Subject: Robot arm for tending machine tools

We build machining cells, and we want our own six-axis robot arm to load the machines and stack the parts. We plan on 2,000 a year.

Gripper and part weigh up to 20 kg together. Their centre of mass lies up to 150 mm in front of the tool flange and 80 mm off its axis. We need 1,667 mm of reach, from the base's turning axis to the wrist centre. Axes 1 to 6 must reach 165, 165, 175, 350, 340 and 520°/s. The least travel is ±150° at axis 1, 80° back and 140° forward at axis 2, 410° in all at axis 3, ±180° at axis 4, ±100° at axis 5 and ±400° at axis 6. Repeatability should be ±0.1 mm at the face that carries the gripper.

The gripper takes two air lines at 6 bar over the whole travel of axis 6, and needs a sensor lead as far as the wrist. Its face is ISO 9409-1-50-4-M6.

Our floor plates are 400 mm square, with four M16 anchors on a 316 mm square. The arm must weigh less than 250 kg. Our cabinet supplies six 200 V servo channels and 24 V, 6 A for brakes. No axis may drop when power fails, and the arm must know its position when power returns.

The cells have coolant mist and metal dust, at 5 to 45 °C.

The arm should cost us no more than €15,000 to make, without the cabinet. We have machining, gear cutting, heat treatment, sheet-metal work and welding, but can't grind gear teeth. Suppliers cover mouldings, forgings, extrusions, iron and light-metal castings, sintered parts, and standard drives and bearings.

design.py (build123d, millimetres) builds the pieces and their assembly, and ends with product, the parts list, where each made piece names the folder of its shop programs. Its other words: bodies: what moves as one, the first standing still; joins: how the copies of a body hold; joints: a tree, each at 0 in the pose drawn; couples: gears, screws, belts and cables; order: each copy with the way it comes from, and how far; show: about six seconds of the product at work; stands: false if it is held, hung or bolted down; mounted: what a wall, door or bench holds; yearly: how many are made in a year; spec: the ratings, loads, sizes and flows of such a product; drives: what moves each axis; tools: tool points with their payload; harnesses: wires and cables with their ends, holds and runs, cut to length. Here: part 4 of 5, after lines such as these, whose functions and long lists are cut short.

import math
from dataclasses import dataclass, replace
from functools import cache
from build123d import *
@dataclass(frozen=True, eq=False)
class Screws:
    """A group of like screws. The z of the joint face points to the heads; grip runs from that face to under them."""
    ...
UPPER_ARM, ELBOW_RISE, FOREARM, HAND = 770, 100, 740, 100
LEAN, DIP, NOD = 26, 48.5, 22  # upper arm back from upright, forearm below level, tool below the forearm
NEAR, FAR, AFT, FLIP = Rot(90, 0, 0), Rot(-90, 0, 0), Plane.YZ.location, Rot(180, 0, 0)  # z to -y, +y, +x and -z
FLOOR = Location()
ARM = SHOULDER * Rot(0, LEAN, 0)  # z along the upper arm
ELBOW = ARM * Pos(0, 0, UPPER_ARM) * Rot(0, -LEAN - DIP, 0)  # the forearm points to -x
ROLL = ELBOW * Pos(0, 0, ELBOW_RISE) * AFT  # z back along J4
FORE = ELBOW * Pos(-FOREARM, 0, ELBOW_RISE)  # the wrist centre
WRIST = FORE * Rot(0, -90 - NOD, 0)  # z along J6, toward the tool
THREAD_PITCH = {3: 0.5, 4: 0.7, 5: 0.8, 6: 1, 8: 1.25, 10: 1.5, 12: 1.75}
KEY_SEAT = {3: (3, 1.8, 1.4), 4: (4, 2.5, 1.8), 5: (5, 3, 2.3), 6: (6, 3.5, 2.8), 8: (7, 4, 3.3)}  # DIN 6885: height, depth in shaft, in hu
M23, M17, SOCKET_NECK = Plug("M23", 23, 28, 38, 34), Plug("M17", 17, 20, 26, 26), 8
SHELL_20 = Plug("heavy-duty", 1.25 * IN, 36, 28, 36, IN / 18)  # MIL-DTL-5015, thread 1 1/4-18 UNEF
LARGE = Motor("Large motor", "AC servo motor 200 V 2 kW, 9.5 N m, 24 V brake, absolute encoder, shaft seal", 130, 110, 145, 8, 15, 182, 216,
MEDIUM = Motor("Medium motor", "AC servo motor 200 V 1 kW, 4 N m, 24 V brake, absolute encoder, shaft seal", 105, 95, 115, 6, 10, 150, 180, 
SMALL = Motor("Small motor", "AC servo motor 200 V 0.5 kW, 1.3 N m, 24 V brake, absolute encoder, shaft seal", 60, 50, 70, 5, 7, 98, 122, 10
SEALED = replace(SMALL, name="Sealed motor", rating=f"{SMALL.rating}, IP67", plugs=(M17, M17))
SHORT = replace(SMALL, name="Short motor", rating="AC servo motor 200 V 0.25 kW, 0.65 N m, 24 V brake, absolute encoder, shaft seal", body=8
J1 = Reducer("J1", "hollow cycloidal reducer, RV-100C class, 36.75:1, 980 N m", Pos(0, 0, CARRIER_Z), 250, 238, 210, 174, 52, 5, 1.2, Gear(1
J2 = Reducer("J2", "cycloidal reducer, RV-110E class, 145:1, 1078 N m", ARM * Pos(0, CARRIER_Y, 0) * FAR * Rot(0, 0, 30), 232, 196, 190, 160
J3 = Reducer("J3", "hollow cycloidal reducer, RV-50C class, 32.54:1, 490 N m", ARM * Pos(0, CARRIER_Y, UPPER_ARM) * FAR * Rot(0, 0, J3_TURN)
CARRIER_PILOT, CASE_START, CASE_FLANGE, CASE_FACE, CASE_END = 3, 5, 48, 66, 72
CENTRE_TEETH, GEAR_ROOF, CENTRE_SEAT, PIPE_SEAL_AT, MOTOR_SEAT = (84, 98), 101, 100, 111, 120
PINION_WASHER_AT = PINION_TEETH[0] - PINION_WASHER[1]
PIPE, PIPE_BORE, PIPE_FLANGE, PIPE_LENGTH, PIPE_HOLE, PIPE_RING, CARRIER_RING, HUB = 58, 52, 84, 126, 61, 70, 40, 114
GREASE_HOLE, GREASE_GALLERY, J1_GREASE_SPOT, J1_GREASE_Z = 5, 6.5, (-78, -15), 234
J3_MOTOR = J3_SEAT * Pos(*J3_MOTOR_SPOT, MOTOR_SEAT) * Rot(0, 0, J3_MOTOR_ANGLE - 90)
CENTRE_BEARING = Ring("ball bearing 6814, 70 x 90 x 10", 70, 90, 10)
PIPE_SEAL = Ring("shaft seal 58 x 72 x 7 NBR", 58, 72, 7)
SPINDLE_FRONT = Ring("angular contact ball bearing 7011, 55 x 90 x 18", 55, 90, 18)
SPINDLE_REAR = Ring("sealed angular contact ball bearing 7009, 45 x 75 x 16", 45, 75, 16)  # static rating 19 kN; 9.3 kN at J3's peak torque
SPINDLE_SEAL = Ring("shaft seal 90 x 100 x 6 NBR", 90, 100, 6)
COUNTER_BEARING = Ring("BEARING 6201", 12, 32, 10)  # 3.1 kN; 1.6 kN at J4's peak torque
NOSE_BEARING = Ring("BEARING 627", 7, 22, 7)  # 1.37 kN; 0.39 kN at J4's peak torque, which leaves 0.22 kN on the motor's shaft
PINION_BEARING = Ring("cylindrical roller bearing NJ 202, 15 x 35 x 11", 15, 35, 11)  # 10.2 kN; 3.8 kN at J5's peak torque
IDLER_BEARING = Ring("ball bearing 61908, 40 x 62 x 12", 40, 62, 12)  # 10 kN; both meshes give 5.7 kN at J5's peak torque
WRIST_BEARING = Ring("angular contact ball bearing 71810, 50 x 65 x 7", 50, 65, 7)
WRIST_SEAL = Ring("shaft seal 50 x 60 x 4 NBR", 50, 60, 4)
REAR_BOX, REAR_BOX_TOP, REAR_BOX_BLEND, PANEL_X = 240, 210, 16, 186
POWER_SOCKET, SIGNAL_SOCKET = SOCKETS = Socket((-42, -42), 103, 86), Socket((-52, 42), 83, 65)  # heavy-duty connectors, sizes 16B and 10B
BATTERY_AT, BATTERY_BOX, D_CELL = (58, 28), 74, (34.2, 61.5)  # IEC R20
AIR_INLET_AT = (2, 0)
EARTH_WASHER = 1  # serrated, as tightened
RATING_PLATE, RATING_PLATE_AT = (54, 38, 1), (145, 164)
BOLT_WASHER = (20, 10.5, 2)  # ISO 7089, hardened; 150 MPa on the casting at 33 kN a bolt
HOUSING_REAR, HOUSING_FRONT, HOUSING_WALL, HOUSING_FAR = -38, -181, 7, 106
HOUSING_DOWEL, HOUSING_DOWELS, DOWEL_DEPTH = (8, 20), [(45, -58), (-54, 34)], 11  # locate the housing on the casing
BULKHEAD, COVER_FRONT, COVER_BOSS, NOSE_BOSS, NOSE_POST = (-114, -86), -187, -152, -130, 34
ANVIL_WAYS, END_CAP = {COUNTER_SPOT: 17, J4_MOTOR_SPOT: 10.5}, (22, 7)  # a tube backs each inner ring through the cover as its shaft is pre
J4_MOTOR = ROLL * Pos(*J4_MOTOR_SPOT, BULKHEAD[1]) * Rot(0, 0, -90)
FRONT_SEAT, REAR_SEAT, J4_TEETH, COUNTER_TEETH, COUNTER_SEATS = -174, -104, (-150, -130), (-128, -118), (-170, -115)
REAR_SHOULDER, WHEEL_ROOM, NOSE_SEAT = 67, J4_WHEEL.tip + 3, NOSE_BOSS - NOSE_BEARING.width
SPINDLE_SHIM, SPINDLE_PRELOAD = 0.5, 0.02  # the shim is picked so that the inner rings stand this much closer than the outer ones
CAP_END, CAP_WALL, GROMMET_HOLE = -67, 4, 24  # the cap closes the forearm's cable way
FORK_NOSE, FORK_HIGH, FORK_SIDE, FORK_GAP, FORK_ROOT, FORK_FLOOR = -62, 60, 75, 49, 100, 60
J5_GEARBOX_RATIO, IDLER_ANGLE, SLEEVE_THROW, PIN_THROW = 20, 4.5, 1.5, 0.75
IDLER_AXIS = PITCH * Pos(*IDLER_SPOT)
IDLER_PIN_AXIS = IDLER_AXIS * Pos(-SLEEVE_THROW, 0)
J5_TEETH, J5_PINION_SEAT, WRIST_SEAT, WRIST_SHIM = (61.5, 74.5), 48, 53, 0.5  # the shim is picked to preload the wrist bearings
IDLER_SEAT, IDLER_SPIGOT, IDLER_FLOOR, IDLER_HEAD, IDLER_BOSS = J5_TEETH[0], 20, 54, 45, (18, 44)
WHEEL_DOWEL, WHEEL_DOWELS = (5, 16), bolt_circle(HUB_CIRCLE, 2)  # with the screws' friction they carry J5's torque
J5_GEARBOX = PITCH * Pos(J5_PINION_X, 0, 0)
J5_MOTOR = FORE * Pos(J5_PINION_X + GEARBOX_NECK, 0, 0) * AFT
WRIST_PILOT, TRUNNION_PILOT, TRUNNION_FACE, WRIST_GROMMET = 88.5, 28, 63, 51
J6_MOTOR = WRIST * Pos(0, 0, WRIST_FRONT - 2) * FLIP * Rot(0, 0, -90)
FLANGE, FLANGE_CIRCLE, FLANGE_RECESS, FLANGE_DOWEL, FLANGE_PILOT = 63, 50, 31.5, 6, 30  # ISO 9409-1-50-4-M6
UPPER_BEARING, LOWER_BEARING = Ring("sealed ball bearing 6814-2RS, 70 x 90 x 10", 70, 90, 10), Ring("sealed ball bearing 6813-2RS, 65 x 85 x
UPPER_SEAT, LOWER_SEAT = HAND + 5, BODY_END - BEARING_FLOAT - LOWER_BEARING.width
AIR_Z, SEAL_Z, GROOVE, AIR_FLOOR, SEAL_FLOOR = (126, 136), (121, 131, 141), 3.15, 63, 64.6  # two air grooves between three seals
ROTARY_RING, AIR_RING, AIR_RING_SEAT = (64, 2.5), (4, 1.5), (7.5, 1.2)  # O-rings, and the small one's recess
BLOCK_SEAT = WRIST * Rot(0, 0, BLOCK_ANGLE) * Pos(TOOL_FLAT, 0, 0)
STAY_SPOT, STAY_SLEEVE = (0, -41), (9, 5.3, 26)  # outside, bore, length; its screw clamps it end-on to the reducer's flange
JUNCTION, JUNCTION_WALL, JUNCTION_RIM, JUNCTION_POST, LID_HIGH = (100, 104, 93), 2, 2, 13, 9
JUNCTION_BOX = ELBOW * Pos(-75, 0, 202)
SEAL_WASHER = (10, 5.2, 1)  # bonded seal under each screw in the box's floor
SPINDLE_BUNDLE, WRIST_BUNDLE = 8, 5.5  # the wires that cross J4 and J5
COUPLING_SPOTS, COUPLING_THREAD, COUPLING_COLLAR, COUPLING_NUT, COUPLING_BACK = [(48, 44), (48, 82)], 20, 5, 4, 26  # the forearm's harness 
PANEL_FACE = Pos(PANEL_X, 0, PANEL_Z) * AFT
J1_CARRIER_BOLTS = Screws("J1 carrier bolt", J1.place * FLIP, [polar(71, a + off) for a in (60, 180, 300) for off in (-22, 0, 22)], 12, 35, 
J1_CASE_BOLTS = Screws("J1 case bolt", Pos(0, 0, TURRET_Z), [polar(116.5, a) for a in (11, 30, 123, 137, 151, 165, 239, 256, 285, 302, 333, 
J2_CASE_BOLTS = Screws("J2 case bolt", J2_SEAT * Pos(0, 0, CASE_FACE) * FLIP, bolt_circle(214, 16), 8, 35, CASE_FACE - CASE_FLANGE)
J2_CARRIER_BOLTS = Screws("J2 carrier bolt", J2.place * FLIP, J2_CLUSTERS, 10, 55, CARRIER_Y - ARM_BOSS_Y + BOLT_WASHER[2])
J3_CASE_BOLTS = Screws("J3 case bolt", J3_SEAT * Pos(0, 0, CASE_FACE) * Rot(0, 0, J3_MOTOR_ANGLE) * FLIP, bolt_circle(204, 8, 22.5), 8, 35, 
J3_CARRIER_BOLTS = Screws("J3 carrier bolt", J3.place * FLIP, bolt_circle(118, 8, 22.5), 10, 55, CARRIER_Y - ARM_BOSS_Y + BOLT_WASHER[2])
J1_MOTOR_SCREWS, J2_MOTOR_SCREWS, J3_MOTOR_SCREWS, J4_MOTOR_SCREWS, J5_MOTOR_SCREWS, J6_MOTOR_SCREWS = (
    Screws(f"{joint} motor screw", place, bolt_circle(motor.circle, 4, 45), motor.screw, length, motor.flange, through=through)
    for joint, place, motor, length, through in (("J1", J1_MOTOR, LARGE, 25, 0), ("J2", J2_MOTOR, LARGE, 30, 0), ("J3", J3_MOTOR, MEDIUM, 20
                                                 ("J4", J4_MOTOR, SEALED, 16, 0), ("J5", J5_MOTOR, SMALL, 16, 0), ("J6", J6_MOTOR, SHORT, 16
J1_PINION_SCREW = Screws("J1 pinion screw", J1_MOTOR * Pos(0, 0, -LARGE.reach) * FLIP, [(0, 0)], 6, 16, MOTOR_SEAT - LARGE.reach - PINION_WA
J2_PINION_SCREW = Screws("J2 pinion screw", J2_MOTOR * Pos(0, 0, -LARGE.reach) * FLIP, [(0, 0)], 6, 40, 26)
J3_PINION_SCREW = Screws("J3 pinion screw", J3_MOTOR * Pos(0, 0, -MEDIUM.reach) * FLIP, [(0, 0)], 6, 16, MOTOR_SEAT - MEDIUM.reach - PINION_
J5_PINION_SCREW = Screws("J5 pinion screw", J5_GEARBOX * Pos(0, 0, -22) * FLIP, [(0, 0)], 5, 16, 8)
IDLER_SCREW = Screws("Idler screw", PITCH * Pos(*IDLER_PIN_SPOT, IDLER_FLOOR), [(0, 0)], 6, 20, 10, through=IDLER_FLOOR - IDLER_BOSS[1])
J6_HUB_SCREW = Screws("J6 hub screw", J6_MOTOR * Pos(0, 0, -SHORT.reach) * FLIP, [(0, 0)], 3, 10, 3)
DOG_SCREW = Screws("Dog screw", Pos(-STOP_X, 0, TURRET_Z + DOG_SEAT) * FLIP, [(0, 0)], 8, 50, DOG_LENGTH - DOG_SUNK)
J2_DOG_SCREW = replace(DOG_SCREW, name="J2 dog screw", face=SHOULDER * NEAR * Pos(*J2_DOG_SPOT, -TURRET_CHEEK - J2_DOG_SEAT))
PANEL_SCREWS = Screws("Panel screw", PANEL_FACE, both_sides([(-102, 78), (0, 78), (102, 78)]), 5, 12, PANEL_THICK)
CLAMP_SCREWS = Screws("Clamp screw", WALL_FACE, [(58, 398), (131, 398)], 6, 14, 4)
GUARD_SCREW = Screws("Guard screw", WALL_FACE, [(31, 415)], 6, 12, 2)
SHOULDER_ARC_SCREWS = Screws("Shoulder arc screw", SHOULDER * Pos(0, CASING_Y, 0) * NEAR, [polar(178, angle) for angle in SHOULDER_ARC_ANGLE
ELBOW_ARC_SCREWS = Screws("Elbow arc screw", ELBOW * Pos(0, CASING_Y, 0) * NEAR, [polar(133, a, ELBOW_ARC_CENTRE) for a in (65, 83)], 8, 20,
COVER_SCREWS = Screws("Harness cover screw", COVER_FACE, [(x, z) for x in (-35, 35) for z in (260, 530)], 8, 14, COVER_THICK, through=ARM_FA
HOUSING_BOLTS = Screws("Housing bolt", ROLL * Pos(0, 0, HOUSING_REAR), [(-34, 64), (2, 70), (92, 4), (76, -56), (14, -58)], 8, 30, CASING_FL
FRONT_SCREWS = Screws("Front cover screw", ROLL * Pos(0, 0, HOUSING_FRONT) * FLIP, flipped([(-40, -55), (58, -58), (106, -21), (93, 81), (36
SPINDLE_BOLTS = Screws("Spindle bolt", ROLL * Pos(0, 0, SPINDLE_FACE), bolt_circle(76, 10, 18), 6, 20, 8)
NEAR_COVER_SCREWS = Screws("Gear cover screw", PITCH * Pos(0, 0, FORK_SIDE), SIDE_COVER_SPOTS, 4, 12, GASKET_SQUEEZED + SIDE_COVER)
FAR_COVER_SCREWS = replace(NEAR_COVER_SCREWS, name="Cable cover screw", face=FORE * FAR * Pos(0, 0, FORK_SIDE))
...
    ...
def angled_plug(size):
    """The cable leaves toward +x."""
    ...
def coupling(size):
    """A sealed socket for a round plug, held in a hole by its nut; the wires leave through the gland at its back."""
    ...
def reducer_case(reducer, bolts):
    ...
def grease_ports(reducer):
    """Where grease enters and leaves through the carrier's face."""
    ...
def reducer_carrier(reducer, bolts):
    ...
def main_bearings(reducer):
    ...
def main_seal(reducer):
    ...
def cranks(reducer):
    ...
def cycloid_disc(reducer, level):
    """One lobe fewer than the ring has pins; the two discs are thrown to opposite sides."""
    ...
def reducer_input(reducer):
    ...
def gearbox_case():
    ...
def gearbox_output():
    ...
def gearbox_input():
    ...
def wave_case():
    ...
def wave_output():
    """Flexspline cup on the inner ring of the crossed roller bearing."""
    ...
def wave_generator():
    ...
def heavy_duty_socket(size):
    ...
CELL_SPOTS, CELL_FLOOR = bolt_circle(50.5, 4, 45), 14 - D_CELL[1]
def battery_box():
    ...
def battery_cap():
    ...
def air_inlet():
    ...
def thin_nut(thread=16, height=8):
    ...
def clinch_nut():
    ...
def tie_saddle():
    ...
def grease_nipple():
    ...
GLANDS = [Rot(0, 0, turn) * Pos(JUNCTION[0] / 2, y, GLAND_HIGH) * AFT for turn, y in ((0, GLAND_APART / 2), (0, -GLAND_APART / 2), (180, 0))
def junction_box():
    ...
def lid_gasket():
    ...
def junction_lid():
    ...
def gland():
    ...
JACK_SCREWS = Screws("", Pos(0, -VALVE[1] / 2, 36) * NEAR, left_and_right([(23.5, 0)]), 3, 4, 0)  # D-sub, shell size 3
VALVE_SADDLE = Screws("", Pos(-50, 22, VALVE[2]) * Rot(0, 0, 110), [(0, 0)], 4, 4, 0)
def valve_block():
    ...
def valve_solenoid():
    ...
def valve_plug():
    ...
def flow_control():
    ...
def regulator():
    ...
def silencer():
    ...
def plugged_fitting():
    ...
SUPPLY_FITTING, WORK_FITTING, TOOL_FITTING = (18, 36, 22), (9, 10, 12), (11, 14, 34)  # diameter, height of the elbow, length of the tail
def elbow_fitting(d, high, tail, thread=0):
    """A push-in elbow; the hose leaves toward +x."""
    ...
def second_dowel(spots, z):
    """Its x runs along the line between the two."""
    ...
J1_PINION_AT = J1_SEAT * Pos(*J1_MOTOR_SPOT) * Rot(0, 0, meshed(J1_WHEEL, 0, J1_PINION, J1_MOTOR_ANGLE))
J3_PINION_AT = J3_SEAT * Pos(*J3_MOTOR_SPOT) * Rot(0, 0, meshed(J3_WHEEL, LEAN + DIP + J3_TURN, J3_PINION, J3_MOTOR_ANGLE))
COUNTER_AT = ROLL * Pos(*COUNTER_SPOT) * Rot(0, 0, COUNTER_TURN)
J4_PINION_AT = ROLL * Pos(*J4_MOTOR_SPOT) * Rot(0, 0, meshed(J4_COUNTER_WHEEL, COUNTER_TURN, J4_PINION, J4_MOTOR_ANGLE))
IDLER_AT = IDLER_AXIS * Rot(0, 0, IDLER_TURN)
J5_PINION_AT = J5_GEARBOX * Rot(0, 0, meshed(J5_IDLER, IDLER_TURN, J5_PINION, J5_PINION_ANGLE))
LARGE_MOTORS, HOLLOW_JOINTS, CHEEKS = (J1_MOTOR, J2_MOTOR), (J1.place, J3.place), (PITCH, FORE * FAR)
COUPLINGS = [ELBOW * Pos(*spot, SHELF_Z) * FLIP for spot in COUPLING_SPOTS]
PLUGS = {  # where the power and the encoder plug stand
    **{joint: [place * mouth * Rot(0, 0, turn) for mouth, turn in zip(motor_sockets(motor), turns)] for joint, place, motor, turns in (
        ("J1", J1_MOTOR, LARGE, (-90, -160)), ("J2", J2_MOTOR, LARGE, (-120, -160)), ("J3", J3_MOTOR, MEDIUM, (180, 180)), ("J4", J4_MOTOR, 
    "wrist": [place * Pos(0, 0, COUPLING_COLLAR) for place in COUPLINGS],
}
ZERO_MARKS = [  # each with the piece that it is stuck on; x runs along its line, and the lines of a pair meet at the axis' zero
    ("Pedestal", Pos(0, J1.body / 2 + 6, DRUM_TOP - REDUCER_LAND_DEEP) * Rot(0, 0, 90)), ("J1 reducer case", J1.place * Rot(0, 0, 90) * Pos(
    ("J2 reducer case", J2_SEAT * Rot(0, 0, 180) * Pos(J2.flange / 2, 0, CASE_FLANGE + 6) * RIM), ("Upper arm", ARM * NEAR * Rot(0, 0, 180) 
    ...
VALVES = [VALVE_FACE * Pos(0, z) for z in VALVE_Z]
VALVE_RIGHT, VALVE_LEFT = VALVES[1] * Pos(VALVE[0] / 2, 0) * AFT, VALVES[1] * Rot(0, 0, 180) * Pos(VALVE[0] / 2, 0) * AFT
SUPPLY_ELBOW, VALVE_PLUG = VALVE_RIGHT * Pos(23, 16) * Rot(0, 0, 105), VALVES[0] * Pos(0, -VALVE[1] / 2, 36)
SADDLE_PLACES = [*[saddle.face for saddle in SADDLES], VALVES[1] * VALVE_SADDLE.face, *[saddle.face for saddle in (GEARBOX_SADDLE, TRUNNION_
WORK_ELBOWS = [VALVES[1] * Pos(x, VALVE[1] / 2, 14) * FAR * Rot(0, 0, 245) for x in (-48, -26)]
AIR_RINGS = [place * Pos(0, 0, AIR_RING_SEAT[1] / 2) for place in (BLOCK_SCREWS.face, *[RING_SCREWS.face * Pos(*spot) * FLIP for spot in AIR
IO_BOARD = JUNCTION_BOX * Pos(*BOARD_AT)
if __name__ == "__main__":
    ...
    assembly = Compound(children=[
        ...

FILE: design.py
        *[place * make_zero_mark() for _, place in ZERO_MARKS],  # Zero mark
        NEAR * Pos(*RATING_PLATE_AT, REAR_BOX / 2) * make_rating_plate(),  # Rating plate-1
        J1_NIPPLE.face * grease_nipple(),  # Grease nipple-1
        EARTH_SCREW.face * sleeve(15, 8.4, EARTH_WASHER),  # Earth lock washer-1
        *fitted(EARTH_SCREW),  # Earth screw
        PANEL_FACE * make_connector_panel(),  # Connector panel-1
        *fitted(PANEL_SCREWS),  # Panel screw
        PANEL_OUT * Pos(*POWER_SOCKET.at) * heavy_duty_socket(POWER_SOCKET),  # Power socket-1
        PANEL_OUT * Pos(*SIGNAL_SOCKET.at) * heavy_duty_socket(SIGNAL_SOCKET),  # Signal socket-1
        *fitted(SOCKET_SCREWS),  # Socket screw
        BATTERY_SCREWS.face * battery_box(),  # Battery box-1
        *fitted(BATTERY_SCREWS),  # Battery box screw
        *[BATTERY_SCREWS.face * Pos(*spot, CELL_FLOOR) * sleeve(D_CELL[0], 0, D_CELL[1]) for spot in CELL_SPOTS],  # D cell
        CAP_SCREW.face * battery_cap(),  # Battery cap-1
        *fitted(CAP_SCREW),  # Battery cap screw
        PANEL_OUT * Pos(*AIR_INLET_AT) * air_inlet(),  # Air inlet-1
        PANEL_FACE * Pos(*AIR_INLET_AT) * FLIP * thin_nut(),  # Gland nut-1
        PANEL_EARTH.face * sleeve(8, 4.3, EARTH_WASHER),  # Panel earth lock washer-1
        *fitted(PANEL_EARTH),  # Panel earth screw
        J1.place * reducer_case(J1, J1_CASE_BOLTS),  # J1 reducer case-1
        J1.place * reducer_carrier(J1, J1_CARRIER_BOLTS),  # J1 reducer carrier-1
        *main_bearings(J1),  # J1 main bearing
        main_seal(J1),  # J1 main seal-1
        *cranks(J1),  # J1 crank
        J1.place * cycloid_disc(J1, 0),  # J1 first disc-1
        J1.place * cycloid_disc(J1, 1),  # J1 second disc-1
        J1.place * reducer_input(J1),  # J1 reducer input-1
        J1.place * Pos(0, 0, CASE_FACE - 0.6) * o_ring(J1.spigot, 2),  # J1 case O-ring-1
        *fitted(J1_CARRIER_BOLTS),  # J1 carrier bolt
        *fitted(J1_CASE_BOLTS),  # J1 case bolt
        *[place * make_cable_pipe() for place in HOLLOW_JOINTS],  # Cable pipe
        *[place * Pos(0, 0, 3.6) * o_ring(PIPE_RING, 2) for place in HOLLOW_JOINTS],  # Pipe O-ring
        *[reducer.place * Pos(*spot, 0.45) * o_ring(GREASE_HOLE, 1.5) for reducer in (J1, J2, J3) for spot in grease_ports(reducer)],  # Port O-ring
        *[place * Pos(0, 0, CENTRE_SEAT) * inner_ring(CENTRE_BEARING) for place in HOLLOW_JOINTS],  # Centre bearing inner
        *[place * Pos(0, 0, CENTRE_SEAT) * outer_ring(CENTRE_BEARING) for place in HOLLOW_JOINTS],  # Centre bearing outer
        *[place * Pos(0, 0, PIPE_SEAL_AT + PIPE_SEAL.width) * FLIP * lip_seal(PIPE_SEAL) for place in HOLLOW_JOINTS],  # Pipe seal
        J1.place * make_j1_centre_gear(),  # J1 centre gear-1
        J1_PINION_AT * make_j1_pinion(),  # J1 pinion-1
        *[place * Pos(0, 0, PINION_WASHER_AT) * make_pinion_washer() for place in (J1_PINION_AT, J3_PINION_AT)],  # Pinion washer
        *fitted(J1_PINION_SCREW),  # J1 pinion screw
        *[place * motor_frame(LARGE) for place in LARGE_MOTORS],  # Large motor frame
        *[place * motor_stator(LARGE) for place in LARGE_MOTORS],  # Large motor stator
        *[place * motor_brake(LARGE) for place in LARGE_MOTORS],  # Large motor brake
        *[place * motor_encoder(LARGE) for place in LARGE_MOTORS],  # Large motor encoder
        *[ring for place in LARGE_MOTORS for ring in motor_bearings(LARGE, place)],  # Large motor bearing
        *[place * motor_seal(LARGE) for place in LARGE_MOTORS],  # Large motor seal
        *[place * Pos(0, 0, MOTOR_SEAT) * motor_rotor(LARGE) for place in (J1_PINION_AT, J2.place)],  # Large motor rotor
        *[place * Pos(0, 0, 0.6) * o_ring(LARGE.pilot, 2) for place in LARGE_MOTORS],  # Large motor O-ring
        *fitted(J1_MOTOR_SCREWS),  # J1 motor screw
        *fitted(J2_MOTOR_SCREWS),  # J2 motor screw
        *[PLUGS[joint][0] * angled_plug(SHELL_20) for joint in ("J1", "J2")],  # Large power plug
        PLUGS["J3"][0] * angled_plug(M23),  # Power plug-1
        PLUGS["wrist"][0] * angled_plug(M23),  # Wrist power plug-1
        PLUGS["J4"][0] * angled_plug(M17),  # Small power plug-1
        *[place * angled_plug(M17) for _, place in PLUGS.values()],  # Encoder plug
        FLOOR * make_turret(),  # Turret-1
        *[screws.face * make_stop_dog() for screws in (DOG_SCREW, J2_DOG_SCREW)],  # Stop dog
        *fitted(J1_OUTLET),  # J1 outlet plug
        *fitted(DOG_SCREW),  # Dog screw
        *fitted(J2_DOG_SCREW),  # J2 dog screw
        *[screws.face * make_waist_tie_bracket() for screws in (BASE_TIE_SCREWS, J1_TIE_SCREWS)],  # Waist tie bracket
        J4_TIE_SCREWS.face * make_tie_bracket(),  # Tie bracket-1
        *fitted(BASE_TIE_SCREWS),  # Base tie screw
        *fitted(J1_TIE_SCREWS),  # J1 tie screw
        *fitted(J4_TIE_SCREWS),  # J4 tie screw
        FLOOR * make_cable_guard(),  # Cable guard-1
        *fitted(GUARD_SCREW),  # Guard screw
        FLOOR * make_harness_clamp(),  # Harness clamp-1
        *fitted(CLAMP_SCREWS),  # Clamp screw
        *[SHOULDER_ARC_SCREWS.face * Pos(*spot) * make_arc_spacer() for spot in SHOULDER_ARC_SCREWS.spots],  # Arc spacer
        SHOULDER_ARC_SCREWS.face * make_shoulder_arc(),  # Shoulder arc-1
        *fitted(SHOULDER_ARC_SCREWS),  # Shoulder arc screw
        J2.place * reducer_case(J2, J2_CASE_BOLTS),  # J2 reducer case-1
        J2.place * reducer_carrier(J2, J2_CARRIER_BOLTS),  # J2 reducer carrier-1
        *main_bearings(J2),  # J2 main bearing
        main_seal(J2),  # J2 main seal-1
        *cranks(J2),  # J2 crank
        J2.place * cycloid_disc(J2, 0),  # J2 first disc-1
        J2.place * cycloid_disc(J2, 1),  # J2 second disc-1
        J2.place * Pos(0, 0, CASE_FACE - 0.6) * o_ring(J2.spigot, 2),  # J2 case O-ring-1
        J2.place * Pos(0, 0, 0.6) * o_ring(CARRIER_RING, 2),  # J2 carrier O-ring-1
        J2.place * make_j2_input_gear(),  # J2 input gear-1
        *fitted(J2_PINION_SCREW),  # J2 pinion screw
        *fitted(J2_CASE_BOLTS),  # J2 case bolt
        *fitted(J2_CARRIER_BOLTS),  # J2 carrier bolt
        *[bolts.face * Pos(*spot, bolts.grip - BOLT_WASHER[2]) * sleeve(*BOLT_WASHER) for bolts in (J2_CARRIER_BOLTS, J3_CARRIER_BOLTS) for spot in bolts.spots],  # Carrier washer
        ARM * make_upper_arm(),  # Upper arm-1
        *fitted(HEEL_PLUGS),  # J2 grease plug
        *fitted(HEAD_PLUG),  # J3 grease plug
        ARM_EARTH.face * sleeve(11, 6.4, EARTH_WASHER),  # Arm earth lock washer-1
        *fitted(ARM_EARTH),  # Arm earth screw
        ARM * make_harness_cover(),  # Harness cover-1
        *fitted(COVER_SCREWS),  # Harness cover screw
        *[place * make_cable_strap() for place in COVER_ENDS],  # Cable strap
        *[place * Pos(*spot, -2) * FLIP * clinch_nut() for place in COVER_ENDS for spot in LOWER_STRAP_SCREWS.spots],  # Strap nut
        *fitted(LOWER_STRAP_SCREWS),  # Lower strap screw
        *fitted(UPPER_STRAP_SCREWS),  # Upper strap screw
        VALVE_PLATE_SCREWS.face * make_valve_plate(),  # Valve plate-1
        *fitted(VALVE_PLATE_SCREWS),  # Valve plate screw
        *[place * valve_block() for place in VALVES],  # Valve block
        *fitted(VALVE_SCREWS),  # Valve screw
        VALVES[0] * valve_solenoid(),  # Valve solenoid-1
        VALVE_PLUG * valve_plug(),  # Valve plug-1
        VALVE_LEFT * Pos(5, 14) * flow_control(),  # Flow control-1
        VALVE_RIGHT * Pos(-5, 14) * regulator(),  # Regulator-1
        VALVE_RIGHT * Pos(-25, 14) * silencer(),  # Silencer-1
        SUPPLY_ELBOW * elbow_fitting(*SUPPLY_FITTING),  # Supply elbow-1
        *[place * elbow_fitting(*WORK_FITTING) for place in WORK_ELBOWS],  # Work elbow
        J3.place * reducer_case(J3, J3_CASE_BOLTS),  # J3 reducer case-1
        J3.place * reducer_carrier(J3, J3_CARRIER_BOLTS),  # J3 reducer carrier-1
        *main_bearings(J3),  # J3 main bearing
        main_seal(J3),  # J3 main seal-1
        *cranks(J3),  # J3 crank
        J3.place * cycloid_disc(J3, 0),  # J3 first disc-1
        J3.place * cycloid_disc(J3, 1),  # J3 second disc-1
        J3.place * reducer_input(J3),  # J3 reducer input-1
        J3.place * Pos(0, 0, CASE_FACE - 0.6) * o_ring(J3.spigot, 2),  # J3 case O-ring-1
        *fitted(J3_CARRIER_BOLTS),  # J3 carrier bolt
        *fitted(J3_CASE_BOLTS),  # J3 case bolt
        J3.place * make_j3_centre_gear(),  # J3 centre gear-1
        J3_PINION_AT * make_j3_pinion(),  # J3 pinion-1
        *fitted(J3_PINION_SCREW),  # J3 pinion screw
        J3_MOTOR * motor_frame(MEDIUM),  # Medium motor frame-1
        J3_MOTOR * motor_stator(MEDIUM),  # Medium motor stator-1
        J3_MOTOR * motor_brake(MEDIUM),  # Medium motor brake-1
        J3_MOTOR * motor_encoder(MEDIUM),  # Medium motor encoder-1
        *motor_bearings(MEDIUM, J3_MOTOR),  # Medium motor bearing
        J3_MOTOR * motor_seal(MEDIUM),  # Medium motor seal-1

        J3_PINION_AT * Pos(0, 0, MOTOR_SEAT) * motor_rotor(MEDIUM),  # Medium motor rotor-1
        J3_MOTOR * Pos(0, 0, 0.6) * o_ring(MEDIUM.pilot, 2),  # Medium motor O-ring-1
        *fitted(J3_MOTOR_SCREWS),  # J3 motor screw
        ELBOW * make_elbow_casing(),  # Elbow casing-1
        ELBOW_ARC_SCREWS.face * make_elbow_arc(),  # Elbow arc-1
        *fitted(J3_OUTLET),  # J3 outlet plug
        *fitted(ELBOW_ARC_SCREWS),  # Elbow arc screw
        ELBOW * make_cable_bracket(),  # Cable bracket-1
        *fitted(BRACKET_SCREWS),  # Bracket screw
        COUPLINGS[0] * coupling(M23),  # Power coupling-1
        COUPLINGS[1] * coupling(M17),  # Encoder coupling-1
        *[place * Pos(0, 0, -BRACKET_SCREWS.grip) * FLIP * thin_nut(COUPLING_THREAD, COUPLING_NUT) for place in COUPLINGS],  # Coupling nut
        ROLL * make_j4_housing(),  # J4 housing-1
        *fitted(HOUSING_BOLTS),  # Housing bolt
        ROLL * Pos(*HOUSING_DOWELS[0], HOUSING_REAR - DOWEL_DEPTH) * dowel(*HOUSING_DOWEL),  # Housing dowel-1
        second_dowel(HOUSING_DOWELS, HOUSING_REAR - DOWEL_DEPTH) * diamond_pin(*HOUSING_DOWEL, HOUSING_DOWEL[1] - DOWEL_DEPTH),  # Housing diamond pin-1
        ROLL * make_j4_cover(),  # J4 cover-1
        ROLL * Pos(*COVER_DOWELS[0], COVER_FRONT) * dowel(*COVER_DOWEL),  # Cover dowel-1
        second_dowel(COVER_DOWELS, COVER_FRONT + COVER_DOWEL[1]) * FLIP * diamond_pin(*COVER_DOWEL, HOUSING_FRONT - COVER_FRONT),  # Cover diamond pin-1
        *[ROLL * Pos(*spot, COVER_FRONT) * end_cap() for spot in ANVIL_WAYS],  # End cap
        *fitted(J4_PLUGS),  # J4 grease plug
        *fitted(FRONT_SCREWS),  # Front cover screw
        J4_MOTOR * motor_frame(SEALED),  # Sealed motor frame-1
        J4_MOTOR * motor_stator(SEALED),  # Sealed motor stator-1
        J4_MOTOR * motor_brake(SEALED),  # Sealed motor brake-1
        J4_MOTOR * motor_encoder(SEALED),  # Sealed motor encoder-1
        *motor_bearings(SEALED, J4_MOTOR),  # Sealed motor bearing
        J4_MOTOR * motor_seal(SEALED),  # Sealed motor seal-1
        J4_PINION_AT * Pos(0, 0, BULKHEAD[1]) * motor_rotor(SEALED),  # Sealed motor rotor-1
        *[place * Pos(0, 0, 0.6) * o_ring(SMALL.pilot, 2) for place in (J4_MOTOR, J5_MOTOR, J6_MOTOR)],  # Small motor O-ring
        *fitted(J4_MOTOR_SCREWS),  # J4 motor screw
        J4_PINION_AT * make_j4_pinion(),  # J4 pinion-1
        J4_PINION_AT * Pos(0, 0, NOSE_SEAT) * inner_ring(NOSE_BEARING),  # Nose bearing inner-1
        J4_PINION_AT * Pos(0, 0, NOSE_SEAT) * outer_ring(NOSE_BEARING),  # Nose bearing outer-1
        COUNTER_AT * make_j4_countershaft(),  # J4 countershaft-1
        COUNTER_AT * parallel_key(COUNTER_KEYSEAT),  # Countershaft key-1
        COUNTER_AT * make_j4_counter_wheel(),  # J4 counter wheel-1
        *[COUNTER_AT * Pos(0, 0, z) * inner_ring(COUNTER_BEARING) for z in COUNTER_SEATS],  # Counter bearing inner
        *[COUNTER_AT * Pos(0, 0, z) * outer_ring(COUNTER_BEARING) for z in COUNTER_SEATS],  # Counter bearing outer
        ROLL * make_j4_spindle(),  # J4 spindle-1
        *fitted(SPINDLE_BOLTS),  # Spindle bolt
        ROLL * Pos(0, 0, COVER_FRONT) * lip_seal(SPINDLE_SEAL),  # Spindle seal-1
        ROLL * Pos(0, 0, FRONT_SEAT) * inner_ring(SPINDLE_FRONT),  # Front bearing inner-1
        ROLL * Pos(0, 0, FRONT_SEAT) * outer_ring(SPINDLE_FRONT),  # Front bearing outer-1
        ROLL * parallel_key(SPINDLE_KEYSEAT),  # Spindle key-1
        ROLL * make_j4_wheel(),  # J4 wheel-1
        ROLL * make_spindle_spacer(),  # Spindle spacer-1
        ROLL * Pos(0, 0, SPACER_END) * sleeve(55, SPINDLE_REAR.bore + 0.1, SPINDLE_SHIM),  # Spindle shim-1
        ROLL * Pos(0, 0, REAR_SEAT - SPINDLE_PRELOAD) * inner_ring(SPINDLE_REAR),  # Rear bearing inner-1
        ROLL * Pos(0, 0, REAR_SEAT) * outer_ring(SPINDLE_REAR),  # Rear bearing outer-1
        ROLL * Pos(0, 0, SPINDLE_THREAD[0] - SPINDLE_PRELOAD) * lock_nut(),  # Spindle nut-1
        ROLL * make_spindle_cap(),  # Spindle cap-1
        ROLL * Pos(0, 0, CAP_END - CAP_WALL) * grommet(SPINDLE_BUNDLE),  # Spindle grommet-1
        JUNCTION_BOX * junction_box(),  # Junction box-1
        *[JUNCTION_BOX * Pos(*spot, JUNCTION_WALL) * sleeve(*SEAL_WASHER) for spot in JUNCTION_SCREWS.spots],  # Seal washer
        *fitted(JUNCTION_SCREWS),  # Junction box screw
        *[JUNCTION_BOX * at * gland() for at in GLANDS],  # Cable gland
        *[JUNCTION_BOX * at * Pos(0, 0, -JUNCTION_WALL) * FLIP * thin_nut() for at in GLANDS],  # Gland nut
        IO_BOARD * make_io_board(),  # IO board-1
        *fitted(BOARD_SCREWS),  # Board screw
        LID_SCREWS.face * lid_gasket(),  # Lid gasket-1
        LID_SCREWS.face * junction_lid(),  # Junction lid-1
        *fitted(LID_SCREWS),  # Lid screw
        FORE * make_forearm(),  # Forearm-1
        *[place * tie_saddle() for place in SADDLE_PLACES],  # Tie saddle
        J5_GEARBOX * gearbox_case(),  # J5 gearbox case-1
        J5_PINION_AT * gearbox_output(),  # J5 gearbox output-1
        J5_MOTOR * gearbox_input(),  # J5 gearbox input-1
        J5_MOTOR * motor_frame(SMALL),  # Small motor frame-1
        J5_MOTOR * motor_stator(SMALL),  # Small motor stator-1
        J5_MOTOR * motor_brake(SMALL),  # Small motor brake-1
        J5_MOTOR * motor_encoder(SMALL),  # Small motor encoder-1
        *motor_bearings(SMALL, J5_MOTOR),  # Small motor bearing
        J5_MOTOR * motor_seal(SMALL),  # Small motor seal-1
        J5_MOTOR * motor_rotor(SMALL),  # Small motor rotor-1
        *fitted(J5_MOTOR_SCREWS),  # J5 motor screw
        *fitted(GEARBOX_SCREWS),  # Gearbox screw
        SHIELD_SCREWS.face * make_fork_shield(),  # Fork shield-1
        SHIELD_SCREWS.face * make_shield_gasket(),  # Shield gasket-1
        *fitted(SHIELD_SCREWS),  # Shield screw
        J5_PINION_AT * make_j5_pinion(),  # J5 pinion-1
        J5_PINION_AT * parallel_key(J5_KEYSEAT),  # J5 pinion key-1
        *fitted(J5_PINION_SCREW),  # J5 pinion screw
        J5_GEARBOX * Pos(0, 0, J5_PINION_SEAT) * inner_ring(PINION_BEARING),  # Pinion bearing inner-1
        J5_GEARBOX * Pos(0, 0, J5_PINION_SEAT) * outer_ring(PINION_BEARING),  # Pinion bearing outer-1
        IDLER_AT * make_j5_idler(),  # J5 idler-1
        IDLER_AT * Pos(0, 0, IDLER_SEAT) * inner_ring(IDLER_BEARING),  # Idler bearing inner-1
        IDLER_AT * Pos(0, 0, IDLER_SEAT) * outer_ring(IDLER_BEARING),  # Idler bearing outer-1
        IDLER_AXIS * make_idler_sleeve(),  # Idler sleeve-1
        IDLER_PIN_AXIS * make_idler_pin(),  # Idler pin-1
        IDLER_AXIS * Pos(0, 0, FORK_FLOOR) * sleeve(50, IDLER_BEARING.bore + 0.1, IDLER_SEAT - FORK_FLOOR),  # Idler ring-1
        *fitted(IDLER_SCREW),  # Idler screw
        *[place * Pos(0, 0, WRIST_SEAT) * inner_ring(WRIST_BEARING) for place in CHEEKS],  # Wrist bearing inner
        *[place * Pos(0, 0, WRIST_SEAT) * outer_ring(WRIST_BEARING) for place in CHEEKS],  # Wrist bearing outer
        *[place * Pos(0, 0, FORK_GAP) * lip_seal(WRIST_SEAL) for place in CHEEKS],  # Wrist seal
        WRIST * NEAR * make_j5_wheel(),  # J5 wheel-1
        *fitted(J5_WHEEL_SCREWS),  # J5 wheel screw
        *[J5_WHEEL_SCREWS.face * Pos(*spot, -WHEEL_DOWEL[1] / 2) * dowel(*WHEEL_DOWEL) for spot in WHEEL_DOWELS],  # Wheel dowel
        WRIST * FAR * make_trunnion(),  # Trunnion-1
        WRIST * FAR * Pos(0, 0, WRIST_COLLAR) * sleeve(54.5, WRIST_BEARING.bore + 0.1, WRIST_SHIM),  # Preload shim-1
        WRIST * FAR * Pos(0, 0, WRIST_GROMMET - CAP_WALL / 2) * grommet(WRIST_BUNDLE),  # Wrist grommet-1
        *fitted(TRUNNION_SCREWS),  # Trunnion screw
        *[place * Pos(0, 0, FORK_SIDE) * make_side_cover() for place in CHEEKS],  # Side cover
        *[place * Pos(0, 0, FORK_SIDE) * make_cover_gasket() for place in CHEEKS],  # Cover gasket
        *fitted(NEAR_COVER_SCREWS),  # Gear cover screw
        *fitted(FAR_COVER_SCREWS),  # Cable cover screw
        *fitted(NEAR_COVER_PLUGS),  # Gear cover plug
        *fitted(FAR_COVER_PLUGS),  # Cable cover plug
        WRIST * make_wrist_body(),  # Wrist body-1
        WRIST * make_j6_motor_plate(),  # J6 motor plate-1
        J6_MOTOR * motor_frame(SHORT),  # Short motor frame-1
        J6_MOTOR * motor_stator(SHORT),  # Short motor stator-1
        J6_MOTOR * motor_brake(SHORT),  # Short motor brake-1
        J6_MOTOR * motor_encoder(SHORT),  # Short motor encoder-1
        *motor_bearings(SHORT, J6_MOTOR),  # Short motor bearing
        J6_MOTOR * motor_seal(SHORT),  # Short motor seal-1
        J6_MOTOR * motor_rotor(SHORT),  # Short motor rotor-1
        *fitted(J6_MOTOR_SCREWS),  # J6 motor screw
        J6_MOTOR * wave_generator(),  # Wave generator-1
        *fitted(J6_HUB_SCREW),  # J6 hub screw
        WRIST * wave_case(),  # Circular spline-1
        WRIST * wave_output(),  # Flexspline-1
        *fitted(WAVE_SCREWS),  # J6 reducer screw
        WRIST * make_tool_flange(),  # Tool flange-1
        *fitted(FLANGE_SCREWS),  # Flange screw
        WRIST * Pos(*DOWEL_SPOT[0], HAND - 10) * dowel(FLANGE_DOWEL, 16),  # Tool dowel-1
        STAY_BOLT.face * Pos(*STAY_SPOT) * sleeve(*STAY_SLEEVE),  # Stay sleeve-1
        *fitted(STAY_BOLT),  # Stay screw
        WRIST * make_adapter_spindle(),  # Adapter spindle-1
        *fitted(TOOL_SCREWS),  # Tool screw
        WRIST * Pos(0, 0, UPPER_SEAT) * inner_ring(UPPER_BEARING),  # Upper adapter bearing inner-1
        WRIST * Pos(0, 0, UPPER_SEAT) * outer_ring(UPPER_BEARING),  # Upper adapter bearing outer-1
        WRIST * Pos(0, 0, LOWER_SEAT) * inner_ring(LOWER_BEARING),  # Lower adapter bearing inner-1
        WRIST * Pos(0, 0, LOWER_SEAT) * outer_ring(LOWER_BEARING),  # Lower adapter bearing outer-1
        *[WRIST * Pos(0, 0, z) * o_ring(*ROTARY_RING) for z in SEAL_Z],  # Rotary O-ring
        *[place * o_ring(*AIR_RING) for place in AIR_RINGS],  # Air O-ring
        WRIST * make_adapter_plate(),  # Adapter plate-1
        *fitted(PLATE_SCREWS),  # Adapter plate screw
        WRIST * make_adapter_body(),  # Adapter body-1
        WRIST * make_adapter_ring(),  # Adapter ring-1
        *fitted(RING_SCREWS),  # Adapter screw
        WRIST * make_stay_block(),  # Stay block-1
        *fitted(STAY_SCREWS),  # Stay block screw
        BLOCK_SEAT * make_air_block(),  # Air block-1
        *fitted(BLOCK_SCREWS),  # Air block screw
        *fitted(BLOCK_PLUG),  # Air block plug
        *[port.face * elbow_fitting(*TOOL_FITTING, port.d) for port in (BLOCK_PORT, BODY_PORT)],  # Tool elbow
        SPARE_PORT.face * plugged_fitting(),  # Spare fitting-1
    ])


# ======== The product

YELLOW, BROWN, GREY, BLACK, RED = "#e2c22b paint", "#5b4233 paint", "#7f8a8c paint", "#1b1b1b paint", "#a3241f plastic"
GEAR_STEEL, CAST_ALUMINIUM, SHEET_STEEL, ALUMINIUM = "case-hardening steel 16MnCr5", "aluminium A356", "steel DC01", "aluminium 6061-T6"
SCREW_GROUPS = [group for group in list(globals().values()) if isinstance(group, Screws) and group.name]


def point(place, x=0, y=0, z=0):
    return [round(v, 4) for v in (place * Pos(x, y, z)).position]


def way(place, x=0, y=0, z=1):
    return [round(v, 6) for v in ((place * Pos(x, y, z)).position - place.position).normalized()]


def copies(*items):
    """Names of copies, from screw groups, lists, "Piece" for its first copy, and "Piece-2"."""
    names = []
    for item in items:
        if isinstance(item, Screws):
            names += several(item.name, len(item.spots))
        elif isinstance(item, str):
            names.append(item if item[0] == "@" or item.rpartition("-")[2].isdigit() else f"{item}-1")
        else:
            names += copies(*item)
    return names


def several(name, last, first=1):
    return [f"{name}-{k}" for k in range(first, last + 1)]


def made(material, finish, *names):
    return {name: {"folder": name.lower().replace(" ", "_"), "material": material, "finish": finish} for name in names}


def bought(what, finish, material, grams, threads=()):
    return {"bought": what, "finish": finish, "material": material, "grams": grams, **({"threads": list(threads)} if threads else {})}


def threads_of(piece, *groups):
    return [{"male": False, "d": s.d, "pitch": THREAD_PITCH[s.d], "from": point(piece.inverse() * s.face, *spot), "to": point(piece.inverse() * s.face, *spot, s.grip - s.length - 1)} for s in groups for spot in s.spots]


def male(d, pitch, length, at=FLOOR):
    return [{"male": True, "d": d, "pitch": pitch, "from": point(at), "to": point(at, z=-length)}]


def female(d, pitch, length):
    return [{"male": False, "d": d, "pitch": pitch, "from": [0, 0, 0], "to": [0, 0, length]}]


def motor_pieces(motor):
    shares = {"frame": (BLACK, "aluminium", 0.22), "stator": ("copper", "steel", 0.38), "brake": ("steel", "steel", 0.1), "encoder": (RED, "PC", 0.03), "bearing": ("steel", "steel", 0.015), "rotor": ("steel", "steel", 0.24),
              "seal": ("black rubber", "rubber NBR", 0.0005)}
    threads = {"rotor": [rotor_thread(motor)]}
    threads |= {part: male(plug.thread, plug.pitch, -SOCKET_NECK, mouth) for part, plug, mouth in zip(("frame", "encoder"), motor.plugs, motor_sockets(motor))}
    return {f"{motor.name} {part}": bought(motor.rating, finish, material, round(share * motor.grams), threads.get(part)) for part, (finish, material, share) in shares.items()}


def reducer_pieces(reducer, paint, carrier_bolts, *case_bolts):
    masses = dict(zip(("reducer case", "reducer carrier", "main bearing", "crank", "first disc", "second disc", "reducer input"), reducer.grams))
    threads = {"reducer case": threads_of(reducer.place, *case_bolts), "reducer carrier": threads_of(reducer.place, carrier_bolts)}
    return {**{f"{reducer.joint} {part}": bought(reducer.rating, paint if part == "reducer case" else "steel", "steel", grams, threads.get(part)) for part, grams in masses.items()},
            f"{reducer.joint} main seal": bought(reducer.rating, "black rubber", "rubber NBR", 30), f"{reducer.joint} case O-ring": {"bought": f"ORING {reducer.spigot}x2"}}


def bearing_pieces(name, ring, grams=0):
    return {f"{name} {part}": bought(ring.bought, "steel", "steel", round(share * grams)) if grams else {"bought": ring.bought} for part, share in (("inner", 0.35), ("outer", 0.65))}


VALVE_UNIT = "valve manifold, two 5/2 solenoid valves 24 V 1 W, negative common, with fittings"
PIECES = {
    **made("cast iron", YELLOW, "Pedestal", "Turret"),
    **made(CAST_ALUMINIUM, YELLOW, "Upper arm", "Elbow casing", "J4 housing", "J4 cover", "Forearm", "Wrist body"),
    **made(GEAR_STEEL, "steel", "J1 centre gear", "J3 centre gear", "J1 pinion", "J3 pinion", "J2 input gear", "J4 pinion", "J4 countershaft", "J4 counter wheel", "J4 wheel", "J5 pinion", "J5 idler", "J5 wheel"),
    **made("alloy steel 42CrMo4", "steel", "J4 spindle", "Trunnion", "Idler pin", "Idler sleeve"),
    **made("steel C45", "blackened steel", "Cable pipe", "Spindle spacer", "Tool flange", "Arc spacer"),
    **made("alloy steel 42CrMo4", "blackened steel", "Stop dog", "Pinion washer"),
    **made(ALUMINIUM, "aluminium", "Adapter plate", "Adapter ring", "Adapter spindle", "Stay block", "Spindle cap"),
    **made("aluminium 5052-H32", "aluminium", "Zero mark", "Rating plate"),
    **made(ALUMINIUM, "#241c1a anodised aluminium", "Adapter body", "J6 motor plate"),
    **made(ALUMINIUM, "#55514f anodised aluminium", "Air block"),
    **made("aluminium 5052-H32", YELLOW, "Side cover"),
    **made("mild steel S235", YELLOW, "Connector panel", "Cable bracket", "Zero plate"),
    **made("structural steel S355", YELLOW, "Stop block"),
    **made("mild steel S235", BROWN, "Shoulder arc", "Elbow arc"),
    **made("mild steel S235", "zinc steel", "Valve plate"),
    **made(SHEET_STEEL, YELLOW, "Cable guard", "Harness clamp", "Harness cover", "Fork shield"),
    **made(SHEET_STEEL, "zinc steel", "Tie bracket", "Waist tie bracket", "Cable strap"),
    **made("rubber NBR", "black rubber", "Cover gasket", "Shield gasket"),
    **made("FR4", "green", "IO board"),
    **{s.name: {"bought": f"{s.kind} M{s.d}x{s.length}", "finish": "zinc steel" if s is VALVE_PLATE_SCREWS else "blackened steel"} for s in SCREW_GROUPS},
    **motor_pieces(LARGE), **motor_pieces(MEDIUM), **motor_pieces(SEALED), **motor_pieces(SMALL), **motor_pieces(SHORT),
    **{f"{motor.name} O-ring": {"bought": f"ORING {motor.pilot}x2"} for motor in (LARGE, MEDIUM, SMALL)},
    **reducer_pieces(J1, BLACK, J1_CARRIER_BOLTS, J1_CASE_BOLTS), **reducer_pieces(J2, YELLOW, J2_CARRIER_BOLTS), **reducer_pieces(J3, YELLOW, J3_CARRIER_BOLTS),
    **bearing_pieces("Centre bearing", CENTRE_BEARING, 135), **bearing_pieces("Front bearing", SPINDLE_FRONT, 390), **bearing_pieces("Rear bearing", SPINDLE_REAR, 250),
    **bearing_pieces("Wrist bearing", WRIST_BEARING, 52), **bearing_pieces("Counter bearing", COUNTER_BEARING), **bearing_pieces("Nose bearing", NOSE_BEARING),
    **bearing_pieces("Pinion bearing", PINION_BEARING, 48), **bearing_pieces("Idler bearing", IDLER_BEARING, 115),
    **bearing_pieces("Upper adapter bearing", UPPER_BEARING, 135), **bearing_pieces("Lower adapter bearing", LOWER_BEARING, 125),
    **{name: bought(ring.bought, "black rubber", "rubber NBR", grams) for name, ring, grams in (("Pipe seal", PIPE_SEAL, 15), ("Spindle seal", SPINDLE_SEAL, 16), ("Wrist seal", WRIST_SEAL, 6))},
    **{f"J5 gearbox {part}": bought(f"hypoid right-angle servo gearbox {J5_GEARBOX_RATIO}:1, 21 N m, 3 minutes of backlash, hollow output", finish, finish, grams, threads) for part, finish, grams, threads in (
        ("case", "aluminium", 620, threads_of(J5_GEARBOX, GEARBOX_SCREWS, J5_MOTOR_SCREWS, GEARBOX_SADDLE)), ("output", "steel", 260, ()), ("input", "steel", 45, ()))},
    **{part: bought("strain wave reducer unit, size 20, 50:1, 25 N m, with crossed roller bearing", finish, "steel", grams, threads) for part, finish, grams, threads in (
        ("Circular spline", "blackened steel", 620, threads_of(WRIST, STAY_BOLT)), ("Flexspline", "steel", 240, threads_of(WRIST, FLANGE_SCREWS)), ("Wave generator", "steel", 120, ()))},
    "End cap": bought("sealing end cap {} x {}, NBR on a steel cup".format(*END_CAP), "black rubber", "rubber NBR", 4),
    "Spindle nut": bought("self-locking slotted nut GUK M45 x 1.5", "steel", "steel", 130, female(45, 1.5, 12.3)),
    "Earth lock washer": bought("serrated lock washer DIN 6798 A 8.4", "zinc steel", "steel", 0.8), "Panel earth lock washer": bought("serrated lock washer DIN 6798 A 4.3", "zinc steel", "steel", 0.2),
    "Arm earth lock washer": bought("serrated lock washer DIN 6798 A 6.4", "zinc steel", "steel", 0.4),
    "Preload shim": bought("precision shim ring 50 x 54.5, 0.3 to 0.7 thick in steps of 0.02", "steel", "steel", 1.4),
    "Spindle shim": bought("precision shim ring 45 x 55, 0.3 to 0.7 thick in steps of 0.01", "steel", "steel", 3), "Idler ring": bought("shim ring DIN 988 40 x 50 x 1.5", "steel", "steel", 8),
    "Carrier washer": bought("hardened washer ISO 7089 10, 300 HV", "blackened steel", "steel", 3.6),
    **{f"{name} grommet": bought(f"split grommet for a {GROMMET_HOLE} mm hole and a {bundle} mm bundle", "black rubber", "rubber NBR", 2) for name, bundle in (("Wrist", WRIST_BUNDLE), ("Spindle", SPINDLE_BUNDLE))},

    "J2 carrier O-ring": {"bought": f"ORING {CARRIER_RING}x2"}, **{name: {"bought": "ORING {}x{}".format(*size)} for name, size in (("Rotary O-ring", ROTARY_RING), ("Air O-ring", AIR_RING))},
    "Stay sleeve": bought("hardened steel spacer sleeve {} x {} x {}".format(*STAY_SLEEVE), "blackened steel", "steel", 8.5),
    "Pipe O-ring": {"bought": f"ORING {PIPE_RING}x2"}, "Port O-ring": {"bought": f"ORING {GREASE_HOLE}x1.5"}, "Strap nut": {"bought": "CLINCH M4"},
    **{name: bought(f"parallel key DIN 6885 A {width}x{KEY_SEAT[width][0]}x{length}", "steel", "steel", grams) for name, (_, _, width, length), grams in (
        ("Spindle key", SPINDLE_KEYSEAT, 6), ("Countershaft key", COUNTER_KEYSEAT, 1), ("J5 pinion key", J5_KEYSEAT, 3))},
    **{f"{name} diamond pin": bought(f"diamond locating pin {d} m6 x {length}, hardened", "steel", "steel", grams) for name, (d, length), grams in (("Cover", COVER_DOWEL, 3), ("Housing", HOUSING_DOWEL, 7))},
    "Tool dowel": {"bought": "ISO2338 6x16"},
    **{name: {"bought": f"ISO2338 {d}x{length}"} for name, (d, length) in (("Cover dowel", COVER_DOWEL), ("Housing dowel", HOUSING_DOWEL), ("Wheel dowel", WHEEL_DOWEL))},
    "Junction box": bought("die-cast aluminium enclosure, IP66, drilled for three glands", GREY, "aluminium", 370, threads_of(JUNCTION_BOX, BOARD_SCREWS, LID_SCREWS)),
    "Junction lid": bought("lid of the IP66 enclosure", GREY, "aluminium", 95), "Lid gasket": bought("gasket of the IP66 enclosure", "black rubber", "rubber NBR", 2),
    "Seal washer": bought("bonded seal washer M5", "zinc steel", "steel", 0.4),
    "Cable gland": bought("cable gland M16 x 1.5 with strain relief, IP68", "nickel", "brass", 38, male(16, 1.5, 10)), "Gland nut": {"bought": "ISO4035 M16x1.5"},
    "Grease nipple": bought("grease nipple DIN 71412 M8", "blackened steel", "steel", 7, male(8, 1.25, 8)),
    "Tie saddle": bought("cable tie saddle with M4 stud", "black plastic", "PA6", 0.6, male(4, 0.7, 4)),
    "Power socket": bought("heavy-duty bulkhead socket 16B, 250 V, earthed frame for four crimp modules: two of 3 x 40 A, one of 8 x 16 A, one of 17 x 10 A", "#55594f paint", "aluminium", 340),
    "Signal socket": bought("heavy-duty bulkhead socket 10B, 250 V, 42 crimp contacts of 10 A", "#55594f paint", "aluminium", 260),
    "Battery box": bought("battery box for four D cells, 6 V, with 0.5 A resettable fuse", "black plastic", "ABS", 130, threads_of(BATTERY_SCREWS.face, CAP_SCREW)),
    "Battery cap": bought("battery box cap with contacts", "black plastic", "ABS", 25),
    "D cell": bought("alkaline cell LR20, 1.5 V", "steel", "steel", 140),
    "Air inlet": bought("bulkhead air fitting M16 with coupling plug, for 8 mm hose", "#5a5140 paint", "brass", 95, male(16, 1.5, 20)),
    "Power plug": bought("M23 angled power plug, IP67, 6 pins, 630 V 28 A", BLACK, "zinc", 130, female(M23.thread, 1, SOCKET_NECK + 1)),
    "Large power plug": bought("MIL-DTL-5015 angled plug 20-15, IP67, 7 contacts of size 12, 500 V 41 A", BLACK, "aluminium", 120, female(SHELL_20.thread, SHELL_20.pitch, SOCKET_NECK + 1)),
    "Wrist power plug": bought("M23 angled plug, IP67, 12 pins, 250 V 8 A", BLACK, "zinc", 120, female(M23.thread, 1, SOCKET_NECK + 1)),
    "Small power plug": bought("M17 angled power plug, IP67, 7 pins, 630 V 14 A", BLACK, "zinc", 55, female(M17.thread, 1, SOCKET_NECK + 1)),
    "Encoder plug": bought("M17 angled signal plug, IP67, 17 pins", BLACK, "zinc", 55, female(M17.thread, 1, SOCKET_NECK + 1)),
    **{f"{name} coupling": bought(f"M{size.thread} bulkhead socket with gland, IP67, {pins}", "nickel", "zinc", grams, male(COUPLING_THREAD, 1.5, 12) + male(size.thread, 1, -SOCKET_NECK, Pos(0, 0, COUPLING_COLLAR)))
       for name, size, pins, grams in (("Power", M23, "12 pins, 250 V 8 A", 70), ("Encoder", M17, "17 pins", 55))},
    "Coupling nut": bought("lock nut M20 x 1.5", "nickel", "brass", 6, female(COUPLING_THREAD, 1.5, COUPLING_NUT)),
    "Valve block": bought(VALVE_UNIT, "#9da2a3 paint", "aluminium", 780, threads_of(FLOOR, JACK_SCREWS, VALVE_SADDLE)), "Valve solenoid": bought(VALVE_UNIT, "black plastic", "PA6", 70),
    "Flow control": bought(VALVE_UNIT, "black plastic", "PA6", 30), "Regulator": bought(VALVE_UNIT, "black plastic", "PA6", 40),
    "Silencer": bought(VALVE_UNIT, "grey plastic", "HDPE", 6), "Supply elbow": bought(VALVE_UNIT, "nickel", "brass", 45), "Work elbow": bought(VALVE_UNIT, "nickel", "brass", 8),
    "Valve plug": bought("D-sub plug, 25 pins, with hood and jack screws", "black plastic", "ABS", 30, [male(3, 0.5, -JACK_SCREWS.length, FAR * Pos(*spot))[0] for spot in JACK_SCREWS.spots]),
    "Tool elbow": bought("push-in elbow M6 for 4 mm hose", "nickel", "brass", 12, male(6, 1, 5)),
    "Spare fitting": bought("push-in fitting M6 with blanking cap", "black plastic", "PA6", 5, male(6, 1, 5)),
}


def motor_body(motor, k=1):
    return [f"{motor.name} {part}-{k}" for part in ("frame", "stator", "brake", "encoder", "seal")] + several(f"{motor.name} bearing", 2 * k, 2 * k - 1)


def whole_motor(motor, k=1):
    return [*motor_body(motor, k), f"{motor.name} rotor-{k}"]


def case_side(reducer):
    return [f"{reducer.joint} {part}" for part in ("reducer case", "main bearing-1", "main bearing-2", "main seal")]


def whole_reducer(reducer):
    parts = ["reducer carrier", "first disc", "second disc", *several("crank", reducer.cranks)] + ["reducer input"] * reducer.hollow
    return case_side(reducer) + [f"{reducer.joint} {part}" for part in parts]


def bearing(name, k=1):
    return [f"{name} bearing inner-{k}", f"{name} bearing outer-{k}"]


REDUCERS = ((J1, "pedestal"), (J2, "upper arm"), (J3, "upper arm"))  # with the link that holds the carrier
BODIES = {
    "pedestal": copies("Pedestal"),
    "turret": copies("Turret", case_side(J1), case_side(J2), "J1 case O-ring", "J2 case O-ring", J1_CASE_BOLTS, J2_CASE_BOLTS, "Centre bearing outer", "Pipe seal", motor_body(LARGE), motor_body(LARGE, 2),
                     several("Large motor O-ring", 2), J1_MOTOR_SCREWS, J2_MOTOR_SCREWS, several("Large power plug", 2), several("Encoder plug", 2), several("Stop dog", 2), DOG_SCREW, J2_DOG_SCREW, several("Zero mark", 3, 2), J1_OUTLET,
                     "Waist tie bracket-2", J1_TIE_SCREWS, "Cable guard", GUARD_SCREW, "Harness clamp", CLAMP_SCREWS, several("Arc spacer", 2), "Shoulder arc", SHOULDER_ARC_SCREWS),
    "upper arm": copies("Upper arm", "J2 reducer carrier", "J3 reducer carrier", "J2 carrier O-ring", several("Carrier washer", 20), several("Zero mark", 5, 4), "Cable pipe-2", "Pipe O-ring-2", several("Port O-ring", 4, 2), several("Strap nut", 4), J2_CARRIER_BOLTS, J3_CARRIER_BOLTS, HEEL_PLUGS, HEAD_PLUG, "Harness cover", COVER_SCREWS, several("Cable strap", 2),
                        LOWER_STRAP_SCREWS, UPPER_STRAP_SCREWS, "Valve plate", VALVE_PLATE_SCREWS, several("Valve block", 2), VALVE_SCREWS, "Valve solenoid", "Valve plug", "Flow control", "Regulator", "Silencer", "Supply elbow", several("Work elbow", 2), "Tie saddle-5",
                        "Arm earth lock washer", ARM_EARTH),
    "elbow": copies("Elbow casing", case_side(J3), "J3 case O-ring", J3_CASE_BOLTS, "Centre bearing outer-2", "Pipe seal-2", motor_body(MEDIUM), "Medium motor O-ring", J3_MOTOR_SCREWS, "Power plug", several("Encoder plug", 5, 3),
                    "Small power plug", "Wrist power plug", "Power coupling", "Encoder coupling", several("Coupling nut", 2), "Housing dowel", "Housing diamond pin", "Nose bearing outer", "Spindle cap", "Spindle grommet", several("Tie saddle", 9, 8), several("Zero mark", 7, 6),
                    "Tie bracket", J4_TIE_SCREWS, "Elbow arc", ELBOW_ARC_SCREWS, "Cable bracket", BRACKET_SCREWS, "J4 housing", HOUSING_BOLTS, "J4 cover", "Cover dowel", "Cover diamond pin", FRONT_SCREWS, J3_OUTLET, J4_PLUGS,
                    motor_body(SEALED), "Small motor O-ring", J4_MOTOR_SCREWS, several("Counter bearing outer", 2), "Spindle seal", "Front bearing outer", "Rear bearing outer", "Junction box", JUNCTION_SCREWS,
                    several("Cable gland", 3), several("Gland nut", 4, 2), several("Seal washer", 4), "IO board", BOARD_SCREWS, "Lid gasket", "Junction lid", LID_SCREWS, several("End cap", 2)),
    "forearm": copies("Forearm", several("Tie saddle", 4), "J4 spindle", SPINDLE_BOLTS, "Front bearing inner", "Rear bearing inner", "Spindle key", "J4 wheel", "Spindle spacer", "Spindle nut", "J5 gearbox case", motor_body(SMALL),
                      "Spindle shim", "Shield gasket", "Idler ring", IDLER_SCREW, "Tie saddle-6", several("Zero mark", 9, 8),
                      "Small motor O-ring-2", J5_MOTOR_SCREWS, GEARBOX_SCREWS, "Fork shield", SHIELD_SCREWS, "Pinion bearing outer", "Idler bearing inner", "Idler sleeve", "Idler pin", several("Wrist bearing outer", 2),
                      several("Wrist seal", 2), several("Side cover", 2), several("Cover gasket", 2), NEAR_COVER_SCREWS, FAR_COVER_SCREWS, NEAR_COVER_PLUGS, FAR_COVER_PLUGS),
    "wrist": copies("Wrist body", "J5 wheel", J5_WHEEL_SCREWS, "Trunnion", "Preload shim", "Wrist grommet", TRUNNION_SCREWS, several("Wrist bearing inner", 2), "J6 motor plate", motor_body(SHORT), "Small motor O-ring-3", J6_MOTOR_SCREWS, "Circular spline", WAVE_SCREWS,
                    several("Wheel dowel", 2), "Tie saddle-7", several("Zero mark", 11, 10), "Stay sleeve", STAY_BOLT),
    "flange": copies("Tool flange", "Flexspline", FLANGE_SCREWS, "Tool dowel", "Adapter spindle", TOOL_SCREWS, "Upper adapter bearing inner", "Lower adapter bearing inner", several("Rotary O-ring", 3), several("Air O-ring", 3, 2),
                     "Adapter ring", RING_SCREWS, "Zero mark-12"),
    "adapter body": copies("Adapter body", "Adapter plate", PLATE_SCREWS, "Upper adapter bearing outer", "Lower adapter bearing outer", "Stay block", STAY_SCREWS, "Tie saddle-10",
                           "Air block", BLOCK_SCREWS, BLOCK_PLUG, "Air O-ring", several("Tool elbow", 2), "Spare fitting"),
    "J1 input": copies("J1 reducer input", "J1 centre gear", "Centre bearing inner"),
    "J1 rotor": copies("Large motor rotor", "J1 pinion", "Pinion washer", J1_PINION_SCREW),
    "J2 rotor": copies("Large motor rotor-2", "J2 input gear", J2_PINION_SCREW),
    "J3 input": copies("J3 reducer input", "J3 centre gear", "Centre bearing inner-2"),
    "J3 rotor": copies("Medium motor rotor", "J3 pinion", "Pinion washer-2", J3_PINION_SCREW),
    "J4 countershaft": copies("J4 countershaft", "Countershaft key", "J4 counter wheel", several("Counter bearing inner", 2)),
    "J4 rotor": copies("Sealed motor rotor", "J4 pinion", "Nose bearing inner"),
    "J5 idler": copies("J5 idler", "Idler bearing outer"),
    "J5 pinion": copies("J5 pinion", "J5 pinion key", J5_PINION_SCREW, "Pinion bearing inner", "J5 gearbox output"),
    "J5 rotor": copies("Small motor rotor", "J5 gearbox input"),
    "J6 rotor": copies("Short motor rotor", "Wave generator", J6_HUB_SCREW),
    **{f"{r.joint} crank {k + 1}": [f"{r.joint} crank-{k + 1}"] for r, _ in REDUCERS for k in range(r.cranks)},
    **{f"{r.joint} {disc} disc": [f"{r.joint} {disc} disc-1"] for r, _ in REDUCERS for disc in ("first", "second")},
}


# J5's range is that of the bare flange. The tool adapter meets the forearm at 112 degrees to one side and 120 to the other, so with it the controller is set to 110
RANGES = {"J1": (-170, 170, 0), "J2": (-90, 160, -LEAN), "J3": (-170, 290, -DIP), "J4": (-200, 200, 0), "J5": (-140, 140, -NOD), "J6": (-450, 450, 0)}
TRAVEL = {joint: [low - now, high - now] for joint, (low, high, now) in RANGES.items()}


def hinge(name, on, place, moves=None, travel=None):
    travel = travel or TRAVEL.get(name)
    return {"name": name, "type": "hinge", "on": on, "moves": moves or name, "at": point(place), "axis": way(place), **({"range": travel} if travel else {})}
